We need a driverless reach truck for warehouses that run two shifts and can't find drivers. It works indoors on smooth, dry floors, with people on foot in the aisles, so it has to meet ISO 3691-4. It carries 1,400 kg at a 600 mm load centre up to 5 m, and 1,250 kg at 6 m. The loads stand on 800 x 1,200 pallets, taken from the 800 side. They can be 40 mm out of line, and the truck has to correct for that. Pallets on the floor stand close together, so when it sets one down, nothing but the forks may be beside or under it.

Doors are 3.4 m high. Some sites also have a mezzanine with 3.4 m clear, and the truck must still stack to 1.8 m under it. Keep it within 1.5 m wide, 3.2 m long over the forks and 3.8 t empty with its battery. I want 1.5 m/s on the level and 0.25 m/s lifting a full load. Customers already own 48 V, 465 Ah lead batteries in DIN trays, 1,223 x 283 x 784 mm and 750 kg. The truck has to take those, changed from the side, and get through an eight-hour shift on one. They also have navigation reflectors on the racks, about 3 m up, and we use those. Forks should be standard hook-on ones, ISO 2328 class 2.

We'd build about 100 a year. I'm aiming at a works cost of €50,000 each, with the tooling written off over the first 500 trucks. How you make it and who supplies it is up to you.

# The design

**1. The load cases**

With the forks out, the load's centre lies 850 mm beyond the load wheels. It tips with 1,400 × 850 = 1.19 million kg mm. I budget 3,000 kg for the truck, with its centre about 545 mm inside those wheels. That holds 1.64 million, 1.37 times as much. The battery alone gives 0.68 million of that, so 100 kg of steel plate in the nose is enough ballast on a level floor. A first tally of the pieces comes nearer 3.4 t, so I size wheels with that and check tipping with 3.0 t.

**2. The whole mast reaches, not the forks**

A scissor reach on the fork carriage would leave the mast standing 500 mm further back. The load's lever on the uprights would grow from 980 to 1,480 mm, and their bending by half. So the mast rolls out on a carriage between the legs.

The stroke follows from the pallet rule. The leg tips, with their scanner guards, end at y = 1,726 mm, and the fork shanks must pass them. At 500 mm of reach their face stands at 1,730.

Four 129 mm rollers, 580 mm apart, run in 160 x 45 x 15 channels. Each rear roller carries (13.7 kN × 1,330 + 13.5 kN × 450) / 580 / 2 = 21 kN. The front pair pulls upward, so the channel holds them above and below. The channels stand 834 mm apart, which lets an 800 mm pallet come in between them. One cylinder, 50 mm bore and 32 mm rod, pulls the mast in with 13.9 kN at 120 bar.

**3. Six metres of lift under a 3.4 m door**

With 2,815 mm rails and 2,000 mm of travel per stage, a two-stage mast would stop at about 4.1 m. Three stages are needed.

- A central ram with 1,000 mm of stroke raises the carriage 2,000 mm through chains, while the mast stays closed. That serves the mezzanine.
- Two side rams then lift the middle stage 2,000 mm, and chains lift the inner stage twice as far.
- The fork tops travel from 70 to 6,070 mm.

Both lifts share one valve, so pressure sets the order. The central ram needs 32.9 kN / 3,318 mm² = 99 bar. The side rams need 41.7 kN / 3,927 mm² = 106 bar, and a 5 bar check delays them further. At 150 mm/s the side rams take 35 l/min. At 106 bar that is 6.2 kW, from an 8 kW pump motor.

**4. Uprights from stock flats**

Rolled mast section is bought in mill lots, which suits neither 100 trucks a year nor the cost aim. Each upright is welded from two 60 x 25 flats and a 10 mm web, 180 mm deep. With 1,250 kg at 6 m, the uprights alone bend 6.0 kN m × 6,000² / (2 × 210,000 × 20 million mm⁴) = 26 mm at the top. A camera at the forks finds the pallet, so that the truck can correct for it.

**5. A fork frame that tilts and shifts on one shaft**

Tilting the frame rather than the mast keeps the raised mast upright. The load turns the frame with 13.7 kN × 730 mm = 10 kN m. Two 50 mm cylinders, 385 mm below the shaft, hold 47 kN × 0.385 = 18 kN m.

The fork bars slide 50 mm each way on the same 50 mm shaft and on an acetal pad. At a friction of 0.15 this takes about 8 kN, and the shift cylinder gives 13.9. An encoder reads the shift, because the load must be centred before it comes in between the legs.

**6. Three wheels**

Three points always touch the floor. One steered drive wheel, 343 x 114 mm, stands under the nose. Its 5 kW motor and 20:1 gearbox give 450 N m, or 2.6 kN at the tread, and 1.7 m/s. Turning it on the spot, empty with the mast in, takes about 0.6 × 20 kN × 114 / 4 mm = 340 N m. The steering drive gives 400, and 900 at peak.

Each load wheel carries (3,400 × 713 + 1,400 × 2,108) / 1,258 / 2 = 2,136 kg. A 250 x 130 mm polyurethane wheel then bears 0.64 N/mm² of diameter times width.

**7. The battery lies across the truck**

Lengthwise, the 1,223 mm tray would add 940 mm and break the 3.2 m limit. Across, it stands out 120 mm past each wall, inside the floor rails. It slides on two acetal strips. A lock on a lug would leave plain DIN trays loose, so a 25 x 40 mm bar lies across each end, on the battery deck. If the battery's whole weight, 7.4 kN, pushed at a bar's top edge, its two M10 screws would share 7.4 × 40 / 12.5 = 24 kN. In class 8.8 each has a proof load of 34 kN. For a change of battery, one bar comes off.

**8. Seeing and stopping**

The navigation laser sits on a hoop ahead of the mast top, level with the reflectors. One safety scanner looks through a slot under the nose, and one hangs at each leg tip. Four stop buttons and the scanners open the contactor, drop the brake, shut the valves and take the torque off the inverters. The motor, steering, reach and lift encoders each have a second channel for the safety controller.

**9. Lines across moving joints**

Cables and hoses to the mast roll over in loops on two trays beside it. The carriage's two hoses and its cable run over the sheaves and a hose pulley, held taut by saddles.

The lines to the mast pass close to cut edges in both bulkheads. Chafed through, they could short or burst, so a 3 mm rubber strip lines each of the four windows.

**Making it at 100 a year**

- Chassis, carriages and mast: S355 plate and flats, cut, folded where needed, and welded. Milling is kept to a few pieces, such as the drive deck, foot tie and fork bars.
- Nose and brow: vacuum-formed ABS. An injection mould that size would weigh on only 500 trucks. Lid and cheeks are bent from sheet.
- Handles, light arches, shoulders and lamp boxes: small ABS mouldings with drafts and walls of 2.5 to 3 mm.
- Pins, studs, sheaves, pistons and glands: turned. Cylinder barrels are sawn from honed tube, and rods are cut from ground bar.
- Tank: rotation-moulded HDPE.
- Bought: gearbox, motors, slewing ring, wheels, rollers, chains, forks, pump, valves, sensors, and the electronics apart from the valve board.

**Assembly and service**

1. Weld and paint the chassis. Fit the edge strips, slide strips and load wheels.
2. Raise the drive unit from below. Fit motors, pump, valves, tank, electrical panel and reach cylinder.
3. Fit the walls and leg-tip scanners, and lay the harness while the mast well is empty.
4. Nest the mast stages and fork carriage. Add rams, sheaves, chains and hoses. The rams' three breathers have no shoulder to tighten against, so threadlocker holds them.
5. Lower the mast into the reach carriage, shim it, and tighten eight M16 bolts. Roll both into the legs and pin the cylinder.
6. Fit the sliding deck, the cables and hoses to the mast, side covers, battery with its end bars, hood, nose cover, floor rails and forks.

For service the hood lifts off after four screws and a quarter turn of its lock. Its leads are then unplugged.

**Check against the brief**

- Load at height: on a level floor static forward tipping holds, 1.37 times. Strength and sideways stability are to be tested, with a load test and a tilt test. Any lean moves a load at 5 m further out. At a lean of 4%, a load centre 5.6 m up moves 224 mm, and 1.64 million / (1,400 × 1,074) leaves 1.09 times, before the truck's own lean is counted. That is too little to call it safe, so the ballast has to be worked out from the weighed truck with its mast raised. The tilt test must cover forward tipping too; the nose may need more ballast.
- Lift: 6,070 mm, for 6,000. Met.
- Under the mezzanine: forks to 2,070 mm, for 1,800, with the truck 3,075 mm high under 3,400. Met.
- Size: 1,358 mm wide, 2,905 long, 3,075 high, within 1,500, 3,200 and the doors' 3,400. Met.
- Mass: 3.0 t budgeted, about 3.4 t by tally, of 3.8 t allowed. To be weighed.
- Speed: 1.7 m/s driving and 0.3 m/s lifting, where 1.5 and 0.25 are asked. Met by calculation.
- Pallet clear of the legs: by only 4 mm as drawn, with the forks level and fully out. Welding tolerances can use that up, so it isn't shown yet. They have to be added up from leg tip to fork shank, and the tips shortened or the reach lengthened to suit.
- Misaligned pallets: 50 mm each way, for 40. Met.
- Class 2 forks: they fit, as the fork bars measure the class's 407 mm over their lips. Met.
- Customers' batteries: plain trays fit, and a removable bar across each end holds them. Met.
- One shift per charge: 22.3 kWh, used to 80%, allows 2.2 kW on average. To be tested.
- Reflectors: the laser stands at their height. Met with the mast lowered. Raised, it hides part of the laser's view, and that is to be tested.
- ISO 3691-4: missed so far. No scanner covers the flanks close to the walls, and the floor rails have no contact edges. Both rails must get edges that stop the truck, within the 71 mm a side still free, and it must turn slowly enough to halt within their give. That give, the turning speed and the wiring have to be worked out; the safety controller's 16 sockets are all taken. Finger access to the drive, steering gears and pump has to be measured too, and fixed guards must close any gap that lets fingers in. The model below has neither the contact edges nor these guards; they, the load test and the tilt test hold up its release.
- Cost: not costed. Stock flats, cut plate and formed covers serve it. Whether €50,000 is kept isn't known until parts, labour and a 500th of the tooling are added up.

Weak spots still open, to be closed before release:

- The load wheel's 2,600 kg rating needs the supplier's word; without it, a stronger wheel must go in. With the load shifted sideways, one wheel carries about 2.2 t.
- The cables of the steering motor and the pendant leave them without glands. Both must get one that takes the cable's pull.

design.py (build123d, millimetres) builds the pieces and their assembly, and ends with product, the parts list, where each made piece names the folder of its shop programs. Its other words: bodies: what moves as one, the first standing still; joins: how the copies of a body hold; joints: a tree, each at 0 in the pose drawn; holds_by: the pair that keeps a setting, or hand, or load; stops: copies that meet at the end of a range; loops: pins that close a linkage; couples: gears, screws, belts and cables; rolls: how it runs on the floor; cables: drawn only; order: each copy with the way it comes from, and how far; show: about six seconds of the product at work; along: threaded on before the wire is fixed; carries: the load of its use; yearly: how many are made in a year; spec: the ratings, loads, sizes and flows of such a product; drives: what moves each axis; tools: tool points with their payload; unit: two parts of one bought reducer or screw; harnesses: wires and cables with their ends, holds and runs, cut to length. Part 1 of 7:

FILE: design.py
"""Laser-guided reach truck, 1,400 kg at 600 mm. x across, y from the nose to the forks, z up."""

import re
from functools import cache
from math import acos, cos, pi, radians, sin, sqrt, tan

from build123d import *


SIDES = (1, -1)  # right (+x) and left, as one faces the nose
PITCH = {3: 0.5, 4: 0.7, 5: 0.8, 6: 1, 8: 1.25, 10: 1.5, 12: 1.75, 14: 1.5, 16: 2, 24: 1.5}  # M14 x 1.5 is the oil ports' thread, DIN 3852-1 form Z
TAP_DRILL = {3: 2.5, 4: 3.3, 5: 4.2, 6: 5, 8: 6.8, 10: 8.5, 12: 10.2, 14: 12.5, 16: 14, 24: 22.5}
CLEAR = {3: 3.2, 4: 4.5, 5: 5.5, 6: 6.6, 8: 9, 10: 11, 12: 13.5, 16: 17.5}
PANEL_HOLE = 22.5  # IEC 60947-5-1 push buttons
HOOD_WASHER, WASHER, FOOT_WASHER, HOOP_WASHER = (10, 5.3, 1), (12, 6.4, 1.6), (30, 17, 3), (24, 8.4, 2)  # ISO 7089 M5, M6, M16; ISO 7093 M8
CLAMP_LUG, CLAMP_LUG_TAP, LOOP_OFF, LOOP_T = (20, 10, 28), 18, 21, 2  # a welded lug, and the hose's loop clamp on it
INSERT = (5, 4, 6)  # heat-set insert M4
EDGE_BREAK = 0.3  # milled on the cut edges that a hand meets

# ---------------------------------------------------------------- covers
NOSE_Y, NOSE_HALF, NOSE_R = 20, 342, 50  # the flat front, and where its 45 degree corners begin
SEAM_X, SEAM_Y = 430, 112
SKIN = 4  # formed ABS
ROOT_R, BACK_R = 1.5, 4  # where a moulding's walls meet: inside and outside
HANDLE_GATE = (0, 200)  # behind the pocket
NOSE_Z, NOSE_TOP = 262, 1222
NOSE_EDGE = [(0, 1112, 900), (334, 1158), (352, 1200), (SEAM_X, NOSE_TOP)]
PANEL, PANEL_DEEP, PANEL_RAMP = [(0, 298, 1100), (316, 368, 24), (316, 1148, 24), (0, 1106, 300)], 7, 66
BROW_HALF, BROW_LOW, BROW_TOP, BROW_BACK, BROW_PULL = 346, 1125, 1488, 270, 34
BROW_STEP = 30  # between rows of (set-back, corner radius), from the middle outward
BROW_ROWS = [(0, 166), (0, 166), (0, 166), (0, 166), (0, 167), (1, 175), (1, 191), (2, 198), (3, 200), (5, 200), (8, 200), (14, 199), (24, 197)]
BEZEL_W, BEZEL_LOW, BEZEL_HIGH, BEZEL_CHIN = 246, 1254, 1458, 10
SCREEN_W, SCREEN_H, SCREEN_Y, SCREEN_Z = 176, 140, 88, 1352
LATCH_W, LATCH_H, LATCH_Z, LATCH_DEEP, LOCK_RISE, LOCK_L, LOCK_SQUARE = 34, 104, 1192, 5, 33, 22, 7
PAWL_W, PAWL_T, PAWL_Y, LOCK_Z, KEEPER_X = 20, 3, NOSE_Y + LOCK_L, LATCH_Z + LOCK_RISE, 30
# Light arch: y and z of the cheek's edge, the way outward (0 forward, 90 up), x there, the shoulder's x and rise, the crest's rise, the inner lip's
ARCH = [(108, 1225, -14, 431, 405, 33, 88, 42), (108, 1282, -6, 431, 405, 32, 86, 40), (108, 1340, 0, 431, 405, 32, 85, 36), (108, 1403, 0, 431, 406, 32, 80, 16),
        (118, 1442, 30, 434, 410, 35, 70, -10), (146, 1470, 60, 446, 421, 37, 58, -18), (185, 1480, 90, 463, 436, 38, 50, -12), (250, 1486, 90, 487, 457, 39, 50, -8),
        (318, 1491, 90, 496, 468, 40, 50, -4), (373, 1496, 90, 498, 472, 40, 49, -2)]
TAIL = [(373, 1496, 90, 498, 472, 40, 49, -2), (440, 1502, 90, 498, 474, 39, 46, -2), (515, 1509, 90, 498, 474, 36, 41, 0), (575, 1512, 90, 498, 474, 32, 36, 0),
        (640, 1482, 90, 498, 473, 44, 54, 24), (704, 1440, 90, 498, 470, 60, 78, 62)]
ARCH_WALL, LIGHT_W, LIGHT_H, LIGHT_IN, LIGHT_LEADS = 3, 30, 8, 36, [(421, 250, 1528.5), (437, 640, 1529)]
BUTTON_X, BUTTON_Z, START_Y, STOP_Y = 428, 1531, 410, 466
HOOD_SCREWS, HOOD_SEAT, WELL_DRAFT = [(395, 530), (395, 570)], 1514, 3.6
LID, LID_T = [(236, 1488), (560, 1524, 400), (738, 1502)], 5
CHEEK_T, CHEEK_PLAN = 10, [(432, 115), (497, 261, 400), (497, 720)]
CHEEK = [(105, 262), (296, 382, 30), (378, 1202), (230, 1160), (230, 1184), (612, 1307, 40), (700, 1437, 10), (570, 1509, 40), (105, 1470, 83)]
HANDLE_W, HANDLE_Z, HANDLE_H, HANDLE_DEEP, HANDLE_AT = 88, 374, 300, 26, 70  # the last along the corner
SHOULDER_L, SHOULDER_PITCH, SHOULDER_Y, SHOULDER_TOP, SHOULDER_IN = 209, 211, 872, 1502, 413
SHOULDER_SCREWS, SHOULDER_SCREW_Z, SHORT_SHOULDER_L, SHORT_SHOULDER_Y = (-80, 80), 1436, 60, 736
SCANNER_X, SCANNER_Y, SCANNER_R, SCANNER_Z = -298, 66, 77, 110
PHOTOCELL_AT, PHOTOCELL_Z, PHOTOCELL_L, SKIRT_SCREW_ZS = 34, 135, 75, (240, 195)  # along the corner, from the handle
PHOTOCELL_POST = (32, 120, 256)  # across its flats, its foot and its top
HANDLE_SCREWS, NOSE_SCREW = [(0, 150), (0, 255)], (24, 756)  # on the corner, from the handle's foot; the upper screw keeps off the frame's bend
PENDANT_AT, PENDANT_HOLE = (-185, 42), (270, 165, 1480)
WALL_T, WALL_END, WALL_TOP, REFLECTOR = 5, 1540, 1448, (662, 1174)
LAMP_BOX_Y, LAMP_BOX_Z, LAMP_BOX, LAMP_BOX_DRAFT, LAMP_Y = 1194, 1280, (104, 90, 82), 1.5, 1280
LAMP_BOX_SCREWS, LAMP_SCREWS = [(32, -54), (-32, 54)], [(0, -26), (0, 26)]
SENSOR_GUARD, SENSOR_GUARD_Y = [(493, 560), (572, 560, 7), (572, 712, 7), (495, 712, 4), (495, 755)], (1430, 1610)
SENSOR_GUARD_SCREWS, REAR_SENSOR, REAR_SENSOR_SCREWS, GROMMET = [(1454, 740), (1526, 740)], (1555, 636), [(-30, 0), (30, 0)], (1455, 360)

# ---------------------------------------------------------------- chassis
FRAME_X, FRAME_T, FRAME_TOP, FLOOR_GAP = 487, 8, 1422, 45
FRAME_IN, WALL_X = FRAME_X - FRAME_T, FRAME_X + WALL_T
BULKHEAD_T, BAY_FRONT, BAY_REAR, BAY_FLOOR = 12, 430, 735, 215  # the rear faces of the two bulkheads
BULKHEAD_Y = BAY_FRONT - BULKHEAD_T
DOOR_Z, DOOR_STEP, FRAME_SLOT = {1: 1140, -1: 1083}, (617, 1050), (704, 720, 1160, 1400)
GUARD_T, GUARD_TOP, SWING_R, SLOT_TOP, SLOT_END = 40, 110, 195, 178, 165  # the sensors' slot lies between guard and skirt
LEG_T, LEG_END, LEG_TOP, LEG_OUT, LEG_CHEEK_T = 25, 1632, 278, 634, 12
LEG_IN = FRAME_X - LEG_T
WHEEL_HOOD, WHEEL_HOOD_T = [(LEG_END, FLOOR_GAP), (LEG_END, LEG_TOP, 150), (1348, LEG_TOP, 150), (1296, 108, 60), (765, 108, 16), (765, FLOOR_GAP)], 6
POST_Y, POST_W, WALL_RAIL_Z = 1415, 40, 1400
POST_SCREWS, WALL_RAIL_SCREWS, LEG_SCREWS = (433, 913, 1400), (792, 946), [(790, 128), (1140, 128), (1140, 162)]
RAIL, RAIL_D, RAIL_WALL, RAIL_Z, RAIL_BAR_T, RAIL_SCREW_Z = [(440, 70), (661.5, 350, 300), (661.5, 1600)], 35, 3, 60, 10, 89
RAIL_NOSE_SCREWS, RAIL_LEG_SCREWS, RAIL_STRIP_SCREWS = (115, 170), (790, 845), (900, 1090, 1570)
TUBE_NOSE_SCREWS, TUBE_SIDE_SCREW, LEG_TOP_SCREW = (150, 245), 495, 1087
LOAD_WHEEL_Y, LOAD_WHEEL_D, LOAD_WHEEL_W = 1480, 250, 130
LOAD_WHEEL_X, AXLE_Z = (FRAME_X + LEG_OUT - LEG_CHEEK_T) / 2, LOAD_WHEEL_D / 2  # midway between the leg's plate and its cheek
HOOD_MIDDLE, LEG_MIDDLE = (FRAME_X + LEG_OUT) / 2, LEG_IN + LEG_T / 2
TIP_X, TIP_W, TIP_T, TIP_L, TIP_TOP, TIP_SCREW_ZS = (LEG_MIDDLE + HOOD_MIDDLE) / 2, 108, 6, 94, 206, (74, 100)  # the scanner's guard on each leg's tip
TIP_GUARD = [(LEG_END + TIP_L, TIP_TOP), (LEG_END, TIP_TOP, 2 * TIP_T), (LEG_END, FLOOR_GAP, 2 * TIP_T), (LEG_END + TIP_L, FLOOR_GAP)]
REAR_SCANNER, REAR_SCANNER_Y, REAR_SCANNER_SCREWS = 80, LEG_END + 52, [(-28, 0), (28, 0)]
WHEEL_BEARING, BEARING_GAP = (40, 80, 18), 84  # 6208
CHANNEL, CHANNEL_L = (160, 45, 15), 1200
COUNTERWEIGHT, COUNTERWEIGHT_T, COUNTERWEIGHT_Z = [(255, 45, 10), (300, 45), (436, 181), (470, 290), (470, BULKHEAD_Y), (255, BULKHEAD_Y)], 50, 180
BATTERY, BATTERY_R, BATTERY_GUIDE_L, BATTERY_LEAD_IN = (1223, 283, 784), 22, 960, 30
SLIDE_STRIP, SLIDE_STRIP_YS, SLIDE_STRIP_SCREWS = (1020, 50, 8), (475, 675), [(x, 0) for x in (-405, -135, 135, 405)]
BATTERY_Z, BAY_BACK = BAY_FLOOR + SLIDE_STRIP[2], BAY_REAR - BULKHEAD_T
BATTERY_TOP = BATTERY_Z + BATTERY[2]
BATTERY_STOP, BATTERY_STOP_X = (40, 25, 34), 250
BATTERY_BAR, BATTERY_BAR_SCREWS, BATTERY_BAR_Y = (25, 40, 200), (30, 170), 470
BATTERY_BAR_X = (BATTERY[0] + BATTERY_BAR[0]) / 2 + 2  # the tray has a play of 2 at each end

# ---------------------------------------------------------------- drive and steering
DRIVE_Y, DRIVE_WHEEL_D, DRIVE_WHEEL_W = 222, 343, 114
DECK_Z, DECK_T = 480, 25
MODULE, GEAR_TEETH, PINION_TEETH, BACKLASH, GEAR_Z, GEAR_T = 4, 84, 19, 0.2, 385, 25
PINION_X = MODULE * (GEAR_TEETH + PINION_TEETH) / 2
RING_PCD, GEAR_PCD, HUB_PCD, BRAKE_PCD, MOTOR_PILOT, GEARBOX_PILOT = 270, 200, 105, 145, 230, 170
RING_D, RING_SEAT, STEERING_PILOT, PILOT_PLAY, DECK_TOOLING = 300, 5, 70, 0.05, [(-300, 90), (300, 90)]
GEAR_TOOLING_PCD, STEERING_SCREWS, PINION_BORE, KEY, KEYWAY = 280, 40, 30, (8, 7, 25), 3.3  # DIN 6885 key
HELICAL_RATIO, BEVEL_RATIO, LAYSHAFT_X = 3.2, 6.25, -92
DRIVE_AXLE_Z, BRAKE_Z, PINION_Z = DRIVE_WHEEL_D / 2, DECK_Z + 300, GEAR_Z - 2

# ---------------------------------------------------------------- hydraulic supply and electrics
PUMP_AT, PUMP_SCREWS, PUMP_Z = (-240, 300), 70, DECK_Z + 260
TANK, TANK_AT, TANK_WALL = (230, 228, 465), (-220, 304, 945), 5  # 19 litres of oil, of which the cylinders take 11.7
OUTLET_HOLE, RETURN_HOLE, FILLER_HOLE, SUCTION_AT, SUCTION_HOSE, DIP_PIPE = 34, 32, 50, (-225, 275), (35, 25, 75), 420
RETURN_NOSE, RETURN_RISE, GAUGE_AT, GAUGE_L = 35, 22, (40, 55), 55
FAN, FAN_AT, FAN_HOLE, FAN_SCREWS, PHOTOCELL_HOLE = (119, 38), (345, 325), 114, 52.5, (225, 80)
STRAP_X, STRAP_SCREW_Y, STRAP_SCREW_Z = -165, 172, 1385
VALVE_BLOCK, VALVE_AT, VALVE_SCREWS = (124, 160, 80), (-408, 1120), [(-40, 68), (40, -68)]
COILS = [(u, v) for v in (44, 0, -44) for u in (-22, 22)]
PANEL_T, PANEL_EDGES, PANEL_SCREWS = 8, (-96, 412, 884, 1420), [(-80, 898), (395, 898), (-80, 1135), (100, 1270), (395, 1404)]
PANEL_Y = BULKHEAD_Y - PANEL_T
# On the panel: x, z, width, height, depth, sockets, M8 terminals
INVERTER = (140, 200, 80, [(-30, -20), (30, -20)], [(0, 80), (0, 35), (-40, -80), (0, -80), (40, -80)])
UNITS = {"Pump inverter": (-5, 1015, *INVERTER), "Traction inverter": (168, 1015, *INVERTER),
         "Steering controller": (330, 965, 110, 100, 55, [(28, 22), (-28, 22), (-28, -22), (28, -22)], []),
         "Contactor": (348, 1105, 90, 66, 80, [(0, 20)], [(-28, -10), (28, -10)]),
         "Converter": (160, 1205, 110, 80, 45, [(28, 0), (-28, 0)], []),
         "Fuse box": (284, 1205, 70, 60, 40, [(0, 0)], []),
         "Horn": (374, 1205, 40, 50, 30, [(0, 0)], []),
         "Navigation controller": (15, 1345, 180, 110, 50, [(u, v) for v in (-26, 26) for u in (-66, -22, 22, 66)], []),
         "Safety controller": (200, 1327, 130, 146, 70, [(u, v) for v in (-54, -18, 18, 54) for u in (-48, -16, 16, 48)], []),
         "Radio": (345, 1345, 90, 70, 35, [(0, 0)], [])}
BOARD_AT, BOARD, BOARD_HOLES, BOARD_LIFT = (-5, 1205), (160, 100, 1.6), [(u, v) for u in (-75, 0, 75) for v in (-45, 45)], 10
BAR_Y, BAR_T, PLUS_Z, MINUS_Z, SOCKET_X, SOCKET_SCREWS = PANEL_Y - 80, 5, 1095, 1050, 436, [(-45, -25), (-45, 25)]
SOCKET_Z = (PLUS_Z + MINUS_Z) / 2
PLUS_STUDS, MINUS_STUDS, FUSE_STUDS = (-5, 168, 320), (-5, 168, SOCKET_X), (376, SOCKET_X)
FUSED_STUDS, STUD_FUSE_T = (FUSE_STUDS[0], PLUS_STUDS[1]), 1.5
LOOM_X, LOOM_Y, LOOM_Z, LOOM_R, LOOM_D = 345, 145, 1230, 40, 20  # the hoop that the control harness is tied to
SIDE_LOOM_Z, SIDE_TIES, WALL_LOOM_Y, WALL_TIES, LEG_LOOM_Z, LEG_TIES = 1345, (362, 640, 860, 1120), 1340, (1050, 650, 350), 226, (1430, 1570)
REACH_ENCODER_Z, WIRE_OUTLET, WIRE_TAB_Y = 1260, 20, 1390
TRAY_X, TRAY_Z, TRAY_T, TRAY_END, LOOP_Y, LOOP_Z, LOOP_PITCH = 437, 1110, 12, 1180, 1360, 1330, 16
# The bulkheads' windows for the mast's lines, as they are inside their edge strips, and the strips' thickness
HOSE_WINDOW, CABLE_WINDOW, TRAY_WINDOW, EDGE_STRIP = (-FRAME_X - 12, -386, 1048, 1160), (416, 466, 1135, 1240), (-28, 28, TRAY_Z, TRAY_Z + 70), 3

# ---------------------------------------------------------------- cylinders
BORE = {60: 50, 75: 65}  # by barrel
SPIGOT, PISTON_L, NECK_L, GLAND_L, FOOT_L, EYE_AT, PORT_Z, NECK_PORT_Z, ROD_EYE = 5, 30, 50, 60, 50, 45, -15, 13, 28
DEAD = SPIGOT + PISTON_L
SEAL_LIP = 1.2  # how much a free seal is larger than its bore or smaller than its rod
ELBOW_RISE, BURST_VALVE_RISE = 15, 26
PIN_D, BASE_GRIP, ROD_GRIP, LUG_T, BASE_LUG_T, ROD_EDGE = 20, 98, 58, 12, 15, 1.5
REACH, MAIN_STROKE, FREE_STROKE, TILT_STROKE, SHIFT_STROKE = 500, 2000, 1000, 41, 100
FREE_OUT, TILT_OUT = 565, 14  # how far these rods stand out
REACH_PIN_Y = 446
REACH_EYE_Y = REACH_PIN_Y + EYE_AT + DEAD + 2 * REACH + GLAND_L + ROD_EYE

# ---------------------------------------------------------------- mast, reached out
MAST_Y, MAST_X, RAIL_DEEP, RAIL_L, STAGGER = 1260, 370, 180, 2815, 30
FLANGE_W, FLANGE_T, WEB_T = 60, 25, 10
BASE_Z, BASE_T, STAGE_Z = 85, 20, 150
OUTER, MIDDLE, INNER = [(MAST_X - WEB_T - FLANGE_W / 2 - k * (FLANGE_W + 5), MAST_Y + RAIL_DEEP / 2 + k * STAGGER) for k in range(3)]  # the middle of each upright
STAGE_TOP = STAGE_Z + RAIL_L
ROLLER_D, ROLLER_W, ROLLER_HUB, ROLLER_GAP, STUD_D, STUD_SPIGOT = 129, 22, 18, 5, 40, 30  # the gap lies between roller and web
STUD_NOSE, STUD_BLOCK, SNAP_RING, SNAP_GROOVE = ROLLER_HUB + 5, (100, 20), (43.1, 38.5, 1.5), 1.6
THRUST_PAD, THRUST_KEY, THRUST_THREAD, SIDE_PLAY = (24, 15), 8, 14, 0.3  # M24 x 1.5
FOOT_ROLLER_Z, TOP_ROLLER_Z, REACH_ROLLERS = 230, 2825, (1000, 1580)
LONG_STUD, MID_STUD, SHORT_STUD = 43, 8, 10  # to the roller's shoulder
TOP_STOP, TOP_STOP_Z, TOP_STOP_SCREWS = (100, 40, 20), STAGE_TOP - 30, (-30, 30)
LIFT_ENCODER, LIFT_ENCODER_AT, LIFT_ENCODER_SCREWS, LIFT_WIRE_AT, BASE_WINDOW = (120, 84, 120), (296, 1530), [(-66, 20), (66, 20)], (246, 1535), (1050, 1220)
FOOT_PAD, FOOT_PAD_ZS, FOOT_LEAD_IN, SHIMS = (160, 16), (210, 505), 30, (3, 0.5, 0.5)
REACH_SIDE_X, FOOT_BOLTS = MAST_X + FOOT_PAD[1] + sum(SHIMS), [(OUTER[1] + u, z) for u in (-45, 45) for z in (250, 480)]
OUTER_TIES, MIDDLE_TIES, INNER_TIES, TIE_H = (280, 1433), (280, 950, 2550), (1570, 2550, 2905), 120
INNER_TIE_Y, INNER_TIE_HALF = INNER[1] - RAIL_DEEP / 2 + FLANGE_T, INNER[0] - FLANGE_W / 2
FOOT_TIE_TOP, FOOT_TIE_H, WELD_BEVEL, FOOT_TIE_TOOLING = 590, 300, 10, 100
BOW, BOW_T, BOW_Z, BOW_H, BOW_SCREWS = [(-382.3, 1390), (-382.3, 1145, 125), (382.3, 1145, 125), (382.3, 1390)], 12, 2497, 45, (228, 112, -112, -228)
CHAIN_BEAM, GUSSET_X, GUSSET_T, GUSSET_TOE, GUSSET_FOOT = (80, 20, 700), 308, 15, 1185, 2300
HOOP, HOOP_T, HOOP_Z, HOOP_H = [(-388, 1300), (-388, 1165, 80), (-120, 805, 200), (120, 805, 200), (388, 1165, 80), (388, 1300)], 8, 2870, 45
HOOP_BOLTS, LASER_Y, LASER_PCD = [(1210, 2892), (1280, 2892)], 945, 80
TOP_SCANNER, TOP_SCANNER_TILT, TOP_SCANNER_SCREWS = (850, 2738), 25, [(30, -20), (30, 25)]
CLAMP, CLAMP_Y, CLAMP_ZS, CLAMP_SCREWS, CLAMP_GROOVES, CONDUIT_D = (120, 54, 26), 1345, (1549, 2180), (-44, 44), (-16, 16), 13
RAM_X, RAM_Y, RAM_SEAT_Z, RAM_STEADY_Z, HEAD_T = 337, 1480, 700, 2700, 40
MAIN_SHEAVE, MAIN_SHEAVE_D, MAIN_SHEAVE_W = (200, 1250, 2820), 110, 54
HOSE_PULLEY, HOSE_PULLEY_D, HOSE_PULLEY_W = (115, 1215, 2860), 180, ROD_GRIP - 2 * LUG_T - 1
HOSE_UNION_Y, HOSE_UNION_ZS, UNION_NUT = 1182, (-46, 18, 36), (18, 24, 6)  # from the shelf's top: the union's lower end, its hexagon, its upper end
FREE_Y, FREE_SEAT_Z, FREE_SEAT, FREE_STEADY_Z, FREE_STEADY_T, FREE_STEADY_R, PASSING = 1440, 555, (80, 50, 135), 1560, 20, 46, 6  # the last is the anchor plate's gap to the steady
FREE_SHEAVE_Z, FREE_SHEAVE_D, FREE_SHEAVE_W, CROSSHEAD = 2400, 150, 49, (25, 55, 88)
SHEAVE_PIN_D, SHEAVE_BORE, SHEAVE_BEARING_W = 25, 47, 30  # NNF 5005, 65 kN at rest against 19
CHAIN_LUG_Z, ANCHOR_RISE, ANCHOR_L = 400, 26, 90
CHAIN_W, CHAIN_D = 21, 15  # leaf chain BL 534, ISO 4347
MAIN_GROOVES, FREE_GROOVES = [(14, CHAIN_W, CHAIN_D), (32.5, 10, 10), (45.5, 10, 10)], [(13, CHAIN_W, CHAIN_D), (31.5, 10, 10), (43, 7, 7)]
PULLEY_GROOVES, GROOVE_PLAY = [(7, 7, 7), (21.5, 16, 16)], 1
REEVED_HOSE_D, REEVED_CABLE_D, SADDLE_OFF, SADDLE_T = FREE_GROOVES[1][1], FREE_GROOVES[2][1], 19, 2  # a saddle's screw stands so far from the first line that it holds
TWIN_SADDLE_XS, TWIN_SADDLE_Z, STEADY_SADDLE_Y, TIE_SADDLE = (-146, -69), 580, 1382, (68, 1535)  # the saddles' screws on the inner mast
FREE_CHAIN_X, FREE_HOSE_X, FREE_CABLE_X = (CROSSHEAD[0] / 2 + 0.5 + groove[0] for groove in FREE_GROOVES)
MAIN_RUNS, PULLEY_RUNS, FREE_RUNS = [(y - d / 2, y + d / 2) for y, d in ((MAIN_SHEAVE[1], MAIN_SHEAVE_D), (HOSE_PULLEY[1], HOSE_PULLEY_D), (FREE_Y, FREE_SHEAVE_D))]
SHELF_Z, JUNCTION_X, FOOT_BLOCK_X, MANIFOLD_T, MANIFOLD_Z = BOW_Z + 15, 110, 80, 32, RAM_SEAT_Z + FOOT_L + PORT_Z
JUNCTIONS, FEED_X, FEED_CLAMP_ZS = [(x, 1207) for x in (48, -JUNCTION_X)], 366, (1120, 1610, 2100)  # the free lift's hose rises on the right upright
DECK_HALF, DECK_SCREWS, DECK_ARM, DECK_ARM_XS, DECK_ARM_SCREWS = 408, (-300, -100, 100, 300), (12, 40, 300), (250, -250), (960, 1060)
SLIDING_DECK = [(745, 1469), (905, 1469, 7), (929, 1481, 4), (1080, 1481, 7), (1104, 1493, 4), (MAST_Y, 1493)]

# ---------------------------------------------------------------- fork carriage; heights from the top of the forks
FORK_Z, FORK_X, FORK = 1200, 220, (40, 100, 1150)
CARRIAGE_X, CARRIAGE_T, CARRIAGE_ROLLERS, ANCHOR_Z, ANCHOR_T, HOSE_HOLE_D = 138, 20, (220, 750), 260, 40, 30
PIVOT, SHAFT_D, BUSH_D, TOOLING_HOLES = (1600, 520), 50, 58, [(1480, 380), (1480, 660)]
TILT_X, TILT_Z, TILT_PIN_Y, ARM_X = 101, 135, 1380, 160
TILT_EYE_Y = TILT_PIN_Y + EYE_AT + DEAD + TILT_STROKE + TILT_OUT + GLAND_L + ROD_EYE
TILT_BAR_Y, PAD_WEAR, PAD_SCREWS = 1632, 2, [(-150, 116), (-40, 116), (40, 116), (150, 116)]
SHIFT_Z, HANGER_X, FLOAT_SLEEVE, FLOAT = 300, 245, (20, CARRIAGE_T + 0.4, 6), 2  # the sleeve's diameter, length and flange; its play each way
SHIFT_ENCODER, SHIFT_TAB_X, LIFT_TAB_Z = (1632, 391), -10, 660
FORK_BAR_Y, FORK_BAR, FORK_BAR_LOW, CLASS_2, NOTCHES = 1660, (700, 30, 100), 36, (407, 16, 13), range(-275, 276, 55)  # ISO 2328 class 2A: height, lip, lip's height
FORK_BAR_TOP, NOTCH, FORK_STOP_X = FORK_BAR_LOW + CLASS_2[0], 16.5, 335
BACK_Y, SELECTOR_Z, SELECTOR_SCREWS = 1556, 740, (-60, 60)
BACK_SADDLE_XS, BACK_SADDLE_Z = (FREE_HOSE_X - SADDLE_OFF, SADDLE_OFF - FREE_HOSE_X, 77), 650  # right hose, left hose, cable
LOAD_SENSOR, SENSOR_POST_T, LOAD_SENSOR_SCREWS = (358, 605), 15, [(38, 0), (38, 60)]
POST_HUB_X = HANGER_X + CARRIAGE_T + SHIFT_STROKE / 2 + 5
SHAFT_SCREWS = (ARM_X + CARRIAGE_T / 2, -ARM_X - CARRIAGE_T / 2, POST_HUB_X + CARRIAGE_T / 2)


# ================================================================ sketching and placing
def side(x):
    """A plane along the truck: (y, z), looking from +x."""
    return Plane.YZ.offset(x)


def across(y):
    """A plane across the truck: (x, z), looking from the nose."""
    return Plane.XZ.offset(-y)


def level(z):
    return Plane.XY.offset(z)


WAYS = {"+x": ((1, 0, 0), (0, 1, 0)), "-x": ((-1, 0, 0), (0, -1, 0)), "+y": ((0, 1, 0), (-1, 0, 0)), "-y": ((0, -1, 0), (1, 0, 0)), "+z": ((0, 0, 1), (1, 0, 0)), "-z": ((0, 0, -1), (1, 0, 0))}


def toward(point, way):
    """The place at a point with z along a way, "+x" to "-z"."""
    z, x = WAYS[way]
    return Plane(point, x_dir=x, z_dir=z).location


def outward(s, x, y, z):
    """On side s, with z away from the middle and y up."""
    return toward((s * x, y, z), "+x" if s > 0 else "-x")


def inward(s, x, y, z):
    return toward((s * x, y, z), "-x" if s > 0 else "+x")


def pair(x, t, z=0):
    """The places of two plates along the truck, t thick, with their inner faces x from the middle."""
    return [Pos(0, 0, z) * side(x if s > 0 else -x - t).location for s in SIDES]


def corner(s):
    """The 45 degree corner of the nose on side s, at the foot of its handle: x along it, y up, z out."""
    along = HANDLE_AT / sqrt(2)
    return Plane((s * (NOSE_HALF + along), NOSE_Y + along, HANDLE_Z), x_dir=(1, s, 0), z_dir=(s, -1, 0))


def outline(corners, on=Plane.XY):
    """A sketch through corners (u, v) or (u, v, radius)."""
    with BuildSketch(on) as sketch:
        with BuildLine():
            Polyline([c[:2] for c in corners], close=True)
        make_face()
        for u, v, r in (c for c in corners if len(c) > 2):
            fillet(sketch.vertices().sort_by_distance((u, v))[0], r)
    return sketch.sketch


def rect(u0, u1, v0, v1, r=0, on=Plane.XY):
    return outline([(u, v, r) if r else (u, v) for u, v in ((u0, v0), (u1, v0), (u1, v1), (u0, v1))], on)


def discs(d, places=((0, 0),), on=Plane.XY):
    with BuildSketch(on) as sketch:
        with Locations(*places):
            Circle(d / 2)
    return sketch.sketch


def hexagon(flats, on=Plane.XY):
    with BuildSketch(on) as sketch:
        RegularPolygon(flats / 2, 6, major_radius=False)
    return sketch.sketch


def both_sides(half):
    """The corners of a symmetric outline from those of its +u half."""
    return [*half, *[(-c[0], *c[1:]) for c in reversed(half) if c[0]]]


def grid(us, vs):
    return [(u, v) for u in us for v in vs]


def circle_of(count, d, first=0):
    return [(d / 2 * cos(radians(first + 360 * k / count)), d / 2 * sin(radians(first + 360 * k / count))) for k in range(count)]


def beside(path, t):
    """The path that runs t to the left of a path of corners (u, v, radius)."""
    ways = [(Vector(*b[:2]) - Vector(*a[:2])).normalized() for a, b in zip(path, path[1:])]
    out = []
    for c, a, b in zip(path, [ways[0], *ways], [*ways, ways[-1]]):
        step = Vector(-(a + b).Y, (a + b).X) * (t / (1 + a.dot(b)))
        out.append((c[0] + step.X, c[1] + step.Y, *(r - t if a.cross(b).Z > 0 else r + t for r in c[2:])))
    return out


def inset(corners, t):
    """The same for a closed outline."""
    return beside([corners[-1], *corners, corners[0]], t)[1:-1]


def band(path, t, on=Plane.XY):
    """The section of a bent sheet: one face follows the path, the metal lies to its left."""
    return outline([*path, *reversed(beside(path, t))], on)


def wrapped(plan, t, corners):
    """A sheet that follows a plan, with edges square to it and an outline as seen from the side."""
    with BuildPart() as blank:
        extrude(band(plan, t), 1600)
        keep(outline(corners, side(0)))
    face = band(plan, -1)
    skin = [f for f in blank.faces() if all(face.distance_to((v.X, v.Y, 0)) < 0.01 for v in f.vertices())]
    return Solid.thicken(Shell(skin), -t)


def handed(path, s):
    """A plan of the +x side for side s, with the metal still to its left."""
    return path if s > 0 else [(-c[0], *c[1:]) for c in reversed(path)]


def cut(sketch, depth=None):
    """Cuts a sketch through all, or to a depth along its normal."""
    extrude(sketch, depth or 4000, both=not depth, mode=Mode.SUBTRACT)


def tapered(u0, u1, v0, v1, r, on, depth, draft, mode=Mode.ADD):
    """A rounded box that narrows by a draft from its plane to a depth."""
    d = abs(depth) * tan(radians(draft))
    loft([rect(u0, u1, v0, v1, r, on), rect(u0 + d, u1 - d, v0 + d, v1 - d, r - d, on.offset(depth))], ruled=True, mode=mode)


def keep(sketch):
    extrude(sketch, 4000, both=True, mode=Mode.INTERSECT)


def turned(profile, mode=Mode.ADD):
    """Revolves corners (diameter, z) about z."""
    revolve(outline([(d / 2, *rest) for d, *rest in profile], Plane.XZ), Axis.Z, mode=mode)


def drilled(d, depth, at):
    """A blind hole with its drill point, into the face at a place whose z looks out."""
    revolve(outline([(0, 1), (d / 2, 1), (d / 2, -depth), (0, -depth - 0.3 * d)], Plane(at * Plane.XZ.location)), Axis(at), mode=Mode.SUBTRACT)


def tapped(m, depth, at):
    """A blind thread, and the tap drill's hole under it."""
    cut(discs(m, on=Plane(at)), -depth)
    drilled(TAP_DRILL[m], depth + 3 * PITCH[m], at)


def countersunk(m, places, z, deeper):
    """Clearance holes for ISO 10642 heads, sunk so much deeper than the face at z."""
    with Locations(*[(u, v, z) for u, v in places]):
        CounterSinkHole(CLEAR[m] / 2, 1.12 * m + deeper, counter_sink_angle=90)


def roots(part):
    """The sharp inside edges of a piece."""
    def inside(edge, faces):
        a, b = (face.normal_at(edge.position_at(0.5)) for face in faces)
        return a.dot(b) < 0.7 and a.cross(b).dot(edge.tangent_at(0.5)) < 0

    meeting = {}
    for face in part.faces():
        for edge in face.edges():
            meeting.setdefault(edge, []).append(face)
    return ShapeList(edge for edge, faces in meeting.items() if len(faces) == 2 and inside(edge, faces))


# ================================================================ covers
@cache
def nose_form(wall, spare):
    """The body of the nose, a wall under its skin and a margin beyond its trim."""
    front, half, back = NOSE_Y + wall, NOSE_HALF - wall * tan(pi / 8), SEAM_Y + spare
    rim = inset(both_sides(PANEL), -wall * tan(radians(45 - PANEL_RAMP / 2)))
    with BuildPart() as p:
        extrude(outline(both_sides([(half, front, NOSE_R - wall), (half + back - front, back)]), level(NOSE_Z - spare)), NOSE_TOP - NOSE_Z + 2 * spare)
        extrude(outline(rim, across(front)), -PANEL_DEEP, taper=PANEL_RAMP, mode=Mode.SUBTRACT)
    return p.part


def nose_trims():
    """What the router takes out of the nose, seen from the front: above the V, the scanner's notch, the handles' windows."""
    middle, half = NOSE_HALF + HANDLE_AT / sqrt(2), (HANDLE_W / 2 - 4) / sqrt(2)
    return [outline(both_sides([*NOSE_EDGE[:1], (*NOSE_EDGE[1], 8), *NOSE_EDGE[2:], (SEAM_X + 14, NOSE_TOP + 4), (SEAM_X + 14, NOSE_TOP + 20)]), across(0)),
            rect(SCANNER_X - SCANNER_R - 4, SCANNER_X + SCANNER_R + 4, NOSE_Z - 20, SCANNER_Z + 182, 5, across(0)),
            *[rect(s * middle - half, s * middle + half, HANDLE_Z + 30, HANDLE_Z + HANDLE_H - 8, 5, across(0)) for s in SIDES]]


def nose_screws():
    return [corner(s).location * Pos(s * NOSE_SCREW[0], NOSE_SCREW[1]) for s in SIDES]


def make_nose_cover():
    with BuildPart() as p:
        add(nose_form(0, 10))
        add(nose_form(SKIN, 20), mode=Mode.SUBTRACT)
        extrude(rect(-SEAM_X, SEAM_X, 0, SEAM_Y, on=level(NOSE_Z)), NOSE_TOP - NOSE_Z, mode=Mode.INTERSECT)
        for trim in nose_trims():
            cut(trim)
        for at in nose_screws():
            cut(discs(CLEAR[6], on=Plane(at).offset(1)), -10)
    return p.part


def brow_section(x, back, radius, wall, spare):
    low, rear = NOSE_EDGE[0][1] - spare, BROW_BACK + 8 * spare
    return outline([(NOSE_Y + back + wall, low), (NOSE_Y + back + wall, BROW_TOP - wall, radius - wall), (rear, BROW_TOP - wall), (rear, low)], side(x))


@cache
def brow_form(wall, spare):
    """The body of the brow, with the pod for the display in its middle."""
    last = len(BROW_ROWS) - 1
    with BuildPart() as p:
        loft([brow_section(k * BROW_STEP, *BROW_ROWS[abs(k)], wall, spare) for k in range(-last, last + 1)])
    return p.part


def on_brow(point):
    """A plane square to the way the brow leaves its tool."""
    return Plane(point, x_dir=(1, 0, 0), z_dir=(0, -cos(radians(BROW_PULL)), sin(radians(BROW_PULL))))


def brow_trims():
    """What the router takes out of the brow along its pull: under the V, the pendant's cable hole, the display's window, the latch's."""
    short, (_, low, r), (x, z) = cos(radians(BROW_PULL)), *NOSE_EDGE[:2]
    wide = BROW_HALF + 20
    return [outline(both_sides([(0, 0, r / short), (wide, (z - low) * wide / x * short), (wide, 50), (wide + 20, 50), (wide + 20, -30)]), on_brow((0, NOSE_Y, low + 5))),
            rect(-12, 12, -8, 8, 6, on_brow(PENDANT_HOLE)),
            rect(5 - BEZEL_W / 2, BEZEL_W / 2 - 5, 0, BEZEL_HIGH - BEZEL_LOW - 16, 10, on_brow((0, NOSE_Y, BEZEL_LOW + 5))),
            rect(-LATCH_W / 2 + 4, LATCH_W / 2 - 4, (4 - LATCH_H / 2) * short, (LATCH_H / 2 - 4) * short, 5, on_brow((0, NOSE_Y, LATCH_Z)))]


ON_TOOL = Rot(BROW_PULL - 90, 0, 0)


def make_brow():
    """As it lies on its tool."""
    with BuildPart() as p:
        add(ON_TOOL * brow_form(0, 20))
        add(ON_TOOL * brow_form(SKIN, 30), mode=Mode.SUBTRACT)
        extrude(ON_TOOL * rect(0.15 - BROW_HALF, BROW_HALF - 0.15, -20, 500, on=on_brow((0, NOSE_Y, BROW_LOW))), 200, mode=Mode.INTERSECT)
        for trim in brow_trims():
            cut(ON_TOOL * trim)
    return p.part


def make_latch_pawl():
    """A quarter turn of the lock swings it up under the keeper, which draws the front of the hood down."""
    half = LOCK_SQUARE / 2 + 0.1
    with BuildPart() as p:
        extrude(rect(-PAWL_W / 2, KEEPER_X + 16, -PAWL_W / 2, PAWL_W / 2, 9), PAWL_T)
        cut(rect(-half, half, -half, half))
    return p.part


def make_latch_keeper():
    """It reaches forward from the loom rod; its ramped nose keeps the pawl from sliding off."""
    low, top = LOCK_Z + PAWL_W / 2, LOCK_Z + PAWL_W / 2 + 16
    with BuildPart() as p:
        extrude(outline([(LOOM_Y - 40, low), (LOOM_Y - 20, LOOM_Z), (LOOM_Y + 6, LOOM_Z), (LOOM_Y + 6, top, 4), (PAWL_Y - 12, top, 6), (PAWL_Y - 12, low - 14, 2), (PAWL_Y - 4, low - 14), (PAWL_Y - 0.5, low - 6), (PAWL_Y - 0.5, low)]), 6)
        cut(discs(LOOM_D, [(LOOM_Y, LOOM_Z)]))
    return p.part


def make_bezel():
    w, low, high = SCREEN_W / 2, SCREEN_Z - SCREEN_H / 2, SCREEN_Z + SCREEN_H / 2

    def funnel(wall, past):
        return [rect(-w - wall, w + wall, low - wall, high + wall, 4 + wall, across(SCREEN_Y + past)),
                rect(-w - wall - 27, w + wall + 27, low - wall - 20, high + wall + 50, 8 + wall, across(NOSE_Y - 5 - past))]

    rim = both_sides([(0, BEZEL_LOW - BEZEL_CHIN, 500), (BEZEL_W / 2, BEZEL_LOW, 14), (BEZEL_W / 2, BEZEL_HIGH, 14)])
    with BuildPart() as p:
        loft([outline(rim, across(NOSE_Y - 4)), outline(inset(rim, 1.5), across(SCREEN_Y + 10))], ruled=True)
        extrude(brow_section(-BEZEL_W, *BROW_ROWS[0], -0.2, 0), 2 * BEZEL_W, mode=Mode.SUBTRACT)
        loft(funnel(ARCH_WALL, 0))
        extrude(brow_section(-BEZEL_W, *BROW_ROWS[0], -3, 0), 2 * BEZEL_W, mode=Mode.INTERSECT)
        fillet(roots(p.part), ROOT_R)
        loft(funnel(0, 1), mode=Mode.SUBTRACT)
    return p.part


def faired(rows):
    """The rows, with one more on a cubic between each two."""
    first, last = ([3 * a - 3 * b + c for a, b, c in zip(*three)] for three in (rows[:3], rows[:-4:-1]))
    wide = [first, *rows, last]
    return [row for k in range(len(rows) - 1) for row in (rows[k], [(9 * (b + c) - a - d) / 16 for a, b, c, d in zip(*wide[k:k + 4])])] + rows[-1:]


def arch_plane(row):
    y, z, way = row[:3]
    return Plane((0, y, z), x_dir=(1, 0, 0), z_dir=(0, -sin(radians(way)), -cos(radians(way))))


def arch_path(row, draft=0):
    edge, shoulder, rise, crest, lip = row[3:]
    return [(edge, 0), (shoulder, rise, 30), (BROW_HALF + (crest - lip) * tan(radians(draft)), crest, 9), (BROW_HALF, lip)]


def light_section(row):
    shoulder, crest = Vector(row[4], row[5]), Vector(BROW_HALF, row[6])
    along = (crest - shoulder).normalized()
    up = Vector(along.Y, -along.X) * LIGHT_H
    a, b = (shoulder + up / 80 + along * (LIGHT_IN + k * LIGHT_W / 2) for k in (-1, 1))
    return outline([(a.X, a.Y), (*tuple(a + up + along * 4)[:2], 8), (*tuple(b + up - along * 4)[:2], 8), (b.X, b.Y)], arch_plane(row))


@cache
def moulded_arch():
    with BuildPart() as p:
        loft([band(arch_path(row), ARCH_WALL, arch_plane(row)) for row in faired(ARCH)])
    return p.part


@cache
def moulded_tail():
    def dish(wall, z, r):
        with BuildPart() as bowl:
            tapered(BUTTON_X - 24 - wall, BUTTON_X + 24 + wall, START_Y - 20 - wall, STOP_Y + 24 + wall, 22 + wall, level(z), 30, -10)
            fillet(bowl.edges().group_by(Axis.Z)[0], r)
        return bowl.part

    with BuildPart() as p:
        add(dish(2.5, BUTTON_Z - ARCH_WALL, BACK_R))
        extrude(discs(17, HOOD_SCREWS, level(HOOD_SEAT)), 50, taper=-WELL_DRAFT)
        loft([outline([*beside(arch_path(row), ARCH_WALL / 2), (row[3], -30)], arch_plane(row)) for row in faired(TAIL)], mode=Mode.INTERSECT)
        loft([band(arch_path(row, 0.6), ARCH_WALL, arch_plane(row)) for row in faired(TAIL)])
        fillet(roots(p.part), ROOT_R)
        add(dish(0, BUTTON_Z, ROOT_R), mode=Mode.SUBTRACT)
        extrude(discs(12, HOOD_SCREWS, level(HOOD_SEAT + ARCH_WALL)), 50, taper=-WELL_DRAFT, mode=Mode.SUBTRACT)
    return p.part


def with_lead_hole(moulding, at):
    with BuildPart() as p:
        add(moulding)
        cut(discs(8, [at[:2]]))
    return p.part


@cache
def make_right_arch():
    return with_lead_hole(moulded_arch(), LIGHT_LEADS[0])


@cache
def make_right_arch_tail():
    with BuildPart() as p:
        add(with_lead_hole(moulded_tail(), LIGHT_LEADS[1]))
        cut(discs(PANEL_HOLE, grid([BUTTON_X], (START_Y, STOP_Y))))
        cut(discs(CLEAR[6], HOOD_SCREWS))
    return p.part


@cache
def make_right_light_band():
    with BuildPart() as p:
        loft([light_section(row) for row in faired(ARCH)])
        keep(rect(0, 335, 1232, 1600, on=side(0)))
    return p.part


@cache
def make_right_tail_light():
    with BuildPart() as p:
        loft([light_section(row) for row in faired(TAIL)])
        keep(rect(515, 660, 1400, 1600, on=side(0)))
    return p.part


def left_of(right):
    with BuildPart() as p:
        add(right)
        mirror(about=Plane.YZ, mode=Mode.REPLACE)
    return p.part


def make_left_arch():
    return left_of(make_right_arch())


def make_left_arch_tail():
    return left_of(make_right_arch_tail())


def make_left_light_band():
    return left_of(make_right_light_band())


def make_left_tail_light():
    return left_of(make_right_tail_light())


def make_lid():
    with BuildPart() as p:
        extrude(band(LID, LID_T), BROW_HALF, both=True)
    return p.part


def on_lid(x, run):
    """A place on the lid's front slope, a run behind its edge."""
    slope = (Vector(0, *LID[1][:2]) - Vector(0, *LID[0])).normalized()
    return Plane((0, *LID[0]), x_dir=(1, 0, 0), z_dir=(0, -slope.Z, slope.Y)).location * Pos(x, run, LID_T)


def cheek(s):
    with BuildPart() as p:
        add(wrapped(handed(CHEEK_PLAN, s), CHEEK_T, CHEEK))
        for at in cheek_screws(s):
            drilled(INSERT[0], INSERT[2] + 1, at * Pos(0, 0, -FRAME_T))
    return p.part


def cheek_screws(s):
    """Their heads bear on the inside of the side frame."""
    a, b = (Vector(s * c[0], c[1]) for c in beside(CHEEK_PLAN, CHEEK_T + FRAME_T)[:2])
    along = (b - a).normalized()
    return [*[Plane(a + along * 40 + Vector(0, 0, z), z_dir=(-s * along.Y, s * along.X, 0)).location for z in (560, 960, 1340)], inward(s, FRAME_IN, 560, 1350)]


def make_right_cheek():
    return cheek(1)


def make_left_cheek():
    return cheek(-1)


@cache
def make_right_handle():
    w = HANDLE_W / 2
    pocket = [(14 - w, 42, 6), (0, 42, 6), (2, 112, 6), (w - 14, 120, 6), (w - 14, HANDLE_H - 18, 6), (14 - w, HANDLE_H - 18, 6)]
    with BuildPart() as p:
        tapered(-w, w, 0, HANDLE_H, 6, Plane.XY, 2.5, 20)
        extrude(outline(inset(pocket, -2.5)), -HANDLE_DEEP, taper=4)
        fillet(p.edges().group_by(Axis.Z)[0], BACK_R)
        extrude(outline(pocket, level(2.5)), 0.5 - HANDLE_DEEP, taper=4, mode=Mode.SUBTRACT)
        fillet(roots(p.part) + p.faces().sort_by(Axis.Z)[-1].inner_wires()[0].edges(), ROOT_R)
        cut(discs(CLEAR[6], HANDLE_SCREWS))
    return p.part


def make_left_handle():
    return left_of(make_right_handle())


def shoulder_section(u, sunk):
    """Seen along the truck, from the inside of the side wall: out, up."""
    top = SHOULDER_TOP - sunk
    return band([(0, SHOULDER_SCREW_Z - 12), (0, WALL_TOP + 4 - sunk / 2, 8), (-14 - sunk, top - 2, 34), (SHOULDER_IN - FRAME_X - 1, top)], ARCH_WALL,
                Plane((u, 0, 0), x_dir=(0, 0, 1), z_dir=(-1, 0, 0)))

def shoulder(length, screws):
    half, screws = length / 2, grid(screws, [SHOULDER_SCREW_Z])
    with BuildPart() as p:
        loft([shoulder_section(u, sunk) for u, sunk in ((-half - 1, 14), (20 - half, 0), (half - 20, 0), (half + 1, 14))], ruled=True)
        keep(outline(both_sides([(half, 5), (half - 1.5, SHOULDER_IN - FRAME_X)]), across(0)))
        extrude(discs(9, screws, level(-1)), -13, taper=1)
        extrude(discs(3.8, screws), -15, taper=0.6, mode=Mode.SUBTRACT)
    return p.part


def make_shoulder():
    return shoulder(SHOULDER_L, SHOULDER_SCREWS)


def make_short_shoulder():
    return shoulder(SHORT_SHOULDER_L, [0])


def shoulder_screws():
    return grid([SHORT_SHOULDER_Y, *(SHOULDER_Y + k * SHOULDER_PITCH + u for k in range(3) for u in SHOULDER_SCREWS)], [SHOULDER_SCREW_Z])


def wall_screws():
    return [*LEG_SCREWS, *grid([POST_Y], POST_SCREWS), *grid(WALL_RAIL_SCREWS, [WALL_RAIL_Z])]


def side_wall(s):
    front, step = BAY_REAR + 1, POST_Y + 14
    with BuildPart() as p:
        extrude(outline([(front, 110), (WALL_END, 110), (WALL_END, 1402, 30), (step, 1402), (step - 6, 1420), (step - 32, WALL_TOP, 8), (front - 26, WALL_TOP), (front - 26, FRAME_TOP + 2), (front, FRAME_TOP + 2)]), WALL_T)
        cut(outline(beside(WHEEL_HOOD, -2.5)))
        cut(discs(46, [(1490, 1355)]))  # lifting eye
        cut(discs(CLEAR[8], wall_screws()))
        cut(discs(CLEAR[5], [*shoulder_screws(), *[(LAMP_Y, LAMP_BOX_Z + v) for _, v in LAMP_SCREWS]]))
        cut(discs(5, [(LAMP_BOX_Y + s * u, LAMP_BOX_Z + v) for u, v in LAMP_BOX_SCREWS]))
        cut(discs(30, [(LAMP_BOX_Y, LAMP_BOX_Z - 20), (LAMP_Y, LAMP_BOX_Z)]))  # cable ways
        if s > 0:
            cut(discs(5, SENSOR_GUARD_SCREWS))
            cut(discs(26, [GROMMET]))
    return p.part


def make_right_wall():
    return side_wall(1)


def make_left_wall():
    return side_wall(-1)


def lamp_box_top():
    """The seat of the stop button on the lamp box."""
    return Pos(0, LAMP_BOX[1] / 2, 0) * Rot(LAMP_BOX_DRAFT, 0, 0) * toward((0, 0, 42), "+y")


def make_lamp_box(finished=True):
    w, h, deep = LAMP_BOX[0] / 2, LAMP_BOX[1] / 2, LAMP_BOX[2]
    with BuildPart() as p:
        extrude(rect(-w, w, -h, h, 10), deep, taper=LAMP_BOX_DRAFT)
        fillet(p.edges().group_by(Axis.Z)[-1], 4)
        extrude(rect(-41, 41, -h - 18, h + 18, 6), 3, taper=3)
        extrude(rect(3 - w, w - 3, 3 - h, h - 3, 7), deep - 3, taper=LAMP_BOX_DRAFT, mode=Mode.SUBTRACT)
        fillet(roots(p.part).filter_by_position(Axis.Z, 2, deep), ROOT_R)
        cut(discs(CLEAR[5], LAMP_BOX_SCREWS))
        if finished:
            cut(discs(PANEL_HOLE, on=Plane(lamp_box_top()).offset(1)), -8)
    return p.part


def make_sensor_guard():
    front, rear = SENSOR_GUARD_Y
    with BuildPart() as p:
        extrude(band(SENSOR_GUARD, 3), rear - front)
        cut(discs(CLEAR[5], [(z, rear - y) for y, z in SENSOR_GUARD_SCREWS], side(0)))
        cut(discs(CLEAR[5], [(REAR_SENSOR[1] + v, rear - REAR_SENSOR[0] - u) for u, v in REAR_SENSOR_SCREWS], side(0)))
    return p.part


def make_sliding_deck():
    """It rides with the mast and runs in under the lid, 19 over the tank's return elbow."""
    with BuildPart() as p:
        extrude(band(SLIDING_DECK, 3), DECK_HALF, both=True)
        cut(discs(CLEAR[6], grid([MAST_Y - 10], DECK_SCREWS) + grid(DECK_ARM_SCREWS, DECK_ARM_XS), across(0)))
        cut(rect(MAST_Y - 28, MAST_Y + 16, FEED_X - 17, FEED_X + 17, 8, across(0)))  # the free lift's hose
    return p.part


def make_deck_arm():  # two of them carry the sliding deck
    with BuildPart() as p:
        add(flat_bar(*DECK_ARM))
        for y in DECK_ARM_SCREWS:
            tapped(6, 12, toward((0, DECK_ARM[1] / 2, MAST_Y - 20 - y), "+y"))
    return p.part


# ================================================================ chassis
def flat_bar(w, t, length, tap=0, heights=()):
    """Sawn flat along z, with tapped holes across its thickness."""
    with BuildPart() as p:
        extrude(rect(-w / 2, w / 2, -t / 2, t / 2), length)
        if tap:
            cut(discs(tap, grid([0], heights), across(0)))
    return p.part


def tube(d, bore, length, edge=0):
    with BuildPart() as p:
        extrude(discs(d), length)
        cut(discs(bore))
        if edge:
            chamfer(p.edges().filter_by(GeomType.CIRCLE), edge)
    return p.part


def on_rail(s, run, inside):
    """A place on the slanted front of a floor rail, so far inside its tube's centre, looking out."""
    along = (Vector(*RAIL[1][:2]) - Vector(*RAIL[0])).normalized()
    at = Vector(*RAIL[0]) + along * run - Vector(along.Y, -along.X) * inside
    return Plane((s * at.X, at.Y, RAIL_SCREW_Z), z_dir=(s * along.Y, -along.X, 0)).location


def make_nose_guard():
    seat = RAIL_D / 2 + RAIL_BAR_T
    a, b = (on_rail(1, run, seat).position for run in (-112, 200))
    half = [(a.X, a.Y, 40), (b.X, b.Y), (CHEEK_PLAN[1][0], 320), (CHEEK_PLAN[1][0], BULKHEAD_Y), (SWING_R, BULKHEAD_Y), (SWING_R, DRIVE_Y - SWING_R, SWING_R - 1)]
    with BuildPart() as p:
        extrude(outline(both_sides(half)), GUARD_T)
        extrude(discs(2 * SCANNER_R + 28, [(SCANNER_X, SCANNER_Y)]), GUARD_T)
        cut(discs(CLEAR[8], grid((SCANNER_X - 50, SCANNER_X + 50), [SCANNER_Y + 40])))
        for s in SIDES:
            for run in RAIL_NOSE_SCREWS:
                tapped(8, 14, Pos(0, 0, GUARD_T - GUARD_TOP) * on_rail(s, run, seat))
    return p.part


def skirt_plan(s):
    """The right skirt runs on across the nose, the left one round the scanner."""
    knee, rear = CHEEK_PLAN[1], (CHEEK_PLAN[1][0], BAY_REAR)
    if s > 0:
        return [(SCANNER_X + 90, NOSE_Y), (NOSE_HALF, NOSE_Y, NOSE_R), (*seam_corner(0, 0), 40), knee, rear]
    return handed([(-SCANNER_X - 95, 45), (-SCANNER_X - 58, -25, 92), (*on_cheek(0, -25), 92), knee, rear], -1)


def on_cheek(depth, y):
    """The point at y on the cheek's slanted front, a depth under its skin."""
    (x0, y0), (x1, y1, _) = beside(CHEEK_PLAN, depth)[:2]
    return x0 + (x1 - x0) * (y - y0) / (y1 - y0), y


def seam_corner(under_nose, under_cheek):
    """Where the nose's corner meets the cheek's slant, at a depth under each."""
    x0, shift = on_cheek(under_cheek, 0)[0], NOSE_HALF - NOSE_Y - under_nose * sqrt(2)
    return on_cheek(under_cheek, (x0 - shift) / (1 - on_cheek(under_cheek, 1)[0] + x0))


def on_skirt(z):
    return corner(1).location * Pos(PHOTOCELL_AT, z - HANDLE_Z)


def photocell_seat():
    """On the flat of the post that faces away from the right side."""
    return Rot(0, 0, -30) * toward((PHOTOCELL_POST[0] / 2, 0, PHOTOCELL_Z), "+x")


def make_photocell_post():
    """The photocell looks through it and out of the slot under the skirt, to the side that the front scanner doesn't see."""
    flats, foot, top = PHOTOCELL_POST
    with BuildPart() as p:
        extrude(hexagon(flats, level(foot)), top - foot)
        cut(discs(18, on=Plane(photocell_seat())))  # M18 x 1
        for z in SKIRT_SCREW_ZS:
            tapped(8, 18, toward((0, flats / 2, z), "+y"))
    return p.part


def skirt(s):
    top = [(-40, NOSE_Z - 3)] if s > 0 else [(95, NOSE_Z - 3), (30, 236), (-40, 236)]
    with BuildPart() as p:
        add(wrapped(skirt_plan(s), CHEEK_T, [(-40, SLOT_TOP), (SLOT_END, SLOT_TOP, 12), (SLOT_END, GUARD_TOP), (BAY_FRONT, GUARD_TOP), (BAY_FRONT, FLOOR_GAP), (BAY_REAR + 9, FLOOR_GAP), (BAY_REAR + 9, 195),
                                             (440, 195), (355, 295, 20), (135, NOSE_Z - 3), *top]))
        if s > 0:
            cut(discs(CLEAR[8], grid([0], SKIRT_SCREW_ZS), Plane(on_skirt(0))), -CHEEK_T)
    return p.part


def make_right_skirt():
    return skirt(1)


def make_left_skirt():
    return skirt(-1)


def frame_plan(s, tab=True):
    x, y = seam_corner(SKIN, CHEEK_T)
    start = [(x - 34, y - 34), (x, y, 28)] if tab else [on_cheek(CHEEK_T, 124)]
    return handed([*start, beside(CHEEK_PLAN, CHEEK_T)[1], (FRAME_X, BAY_REAR)], s)
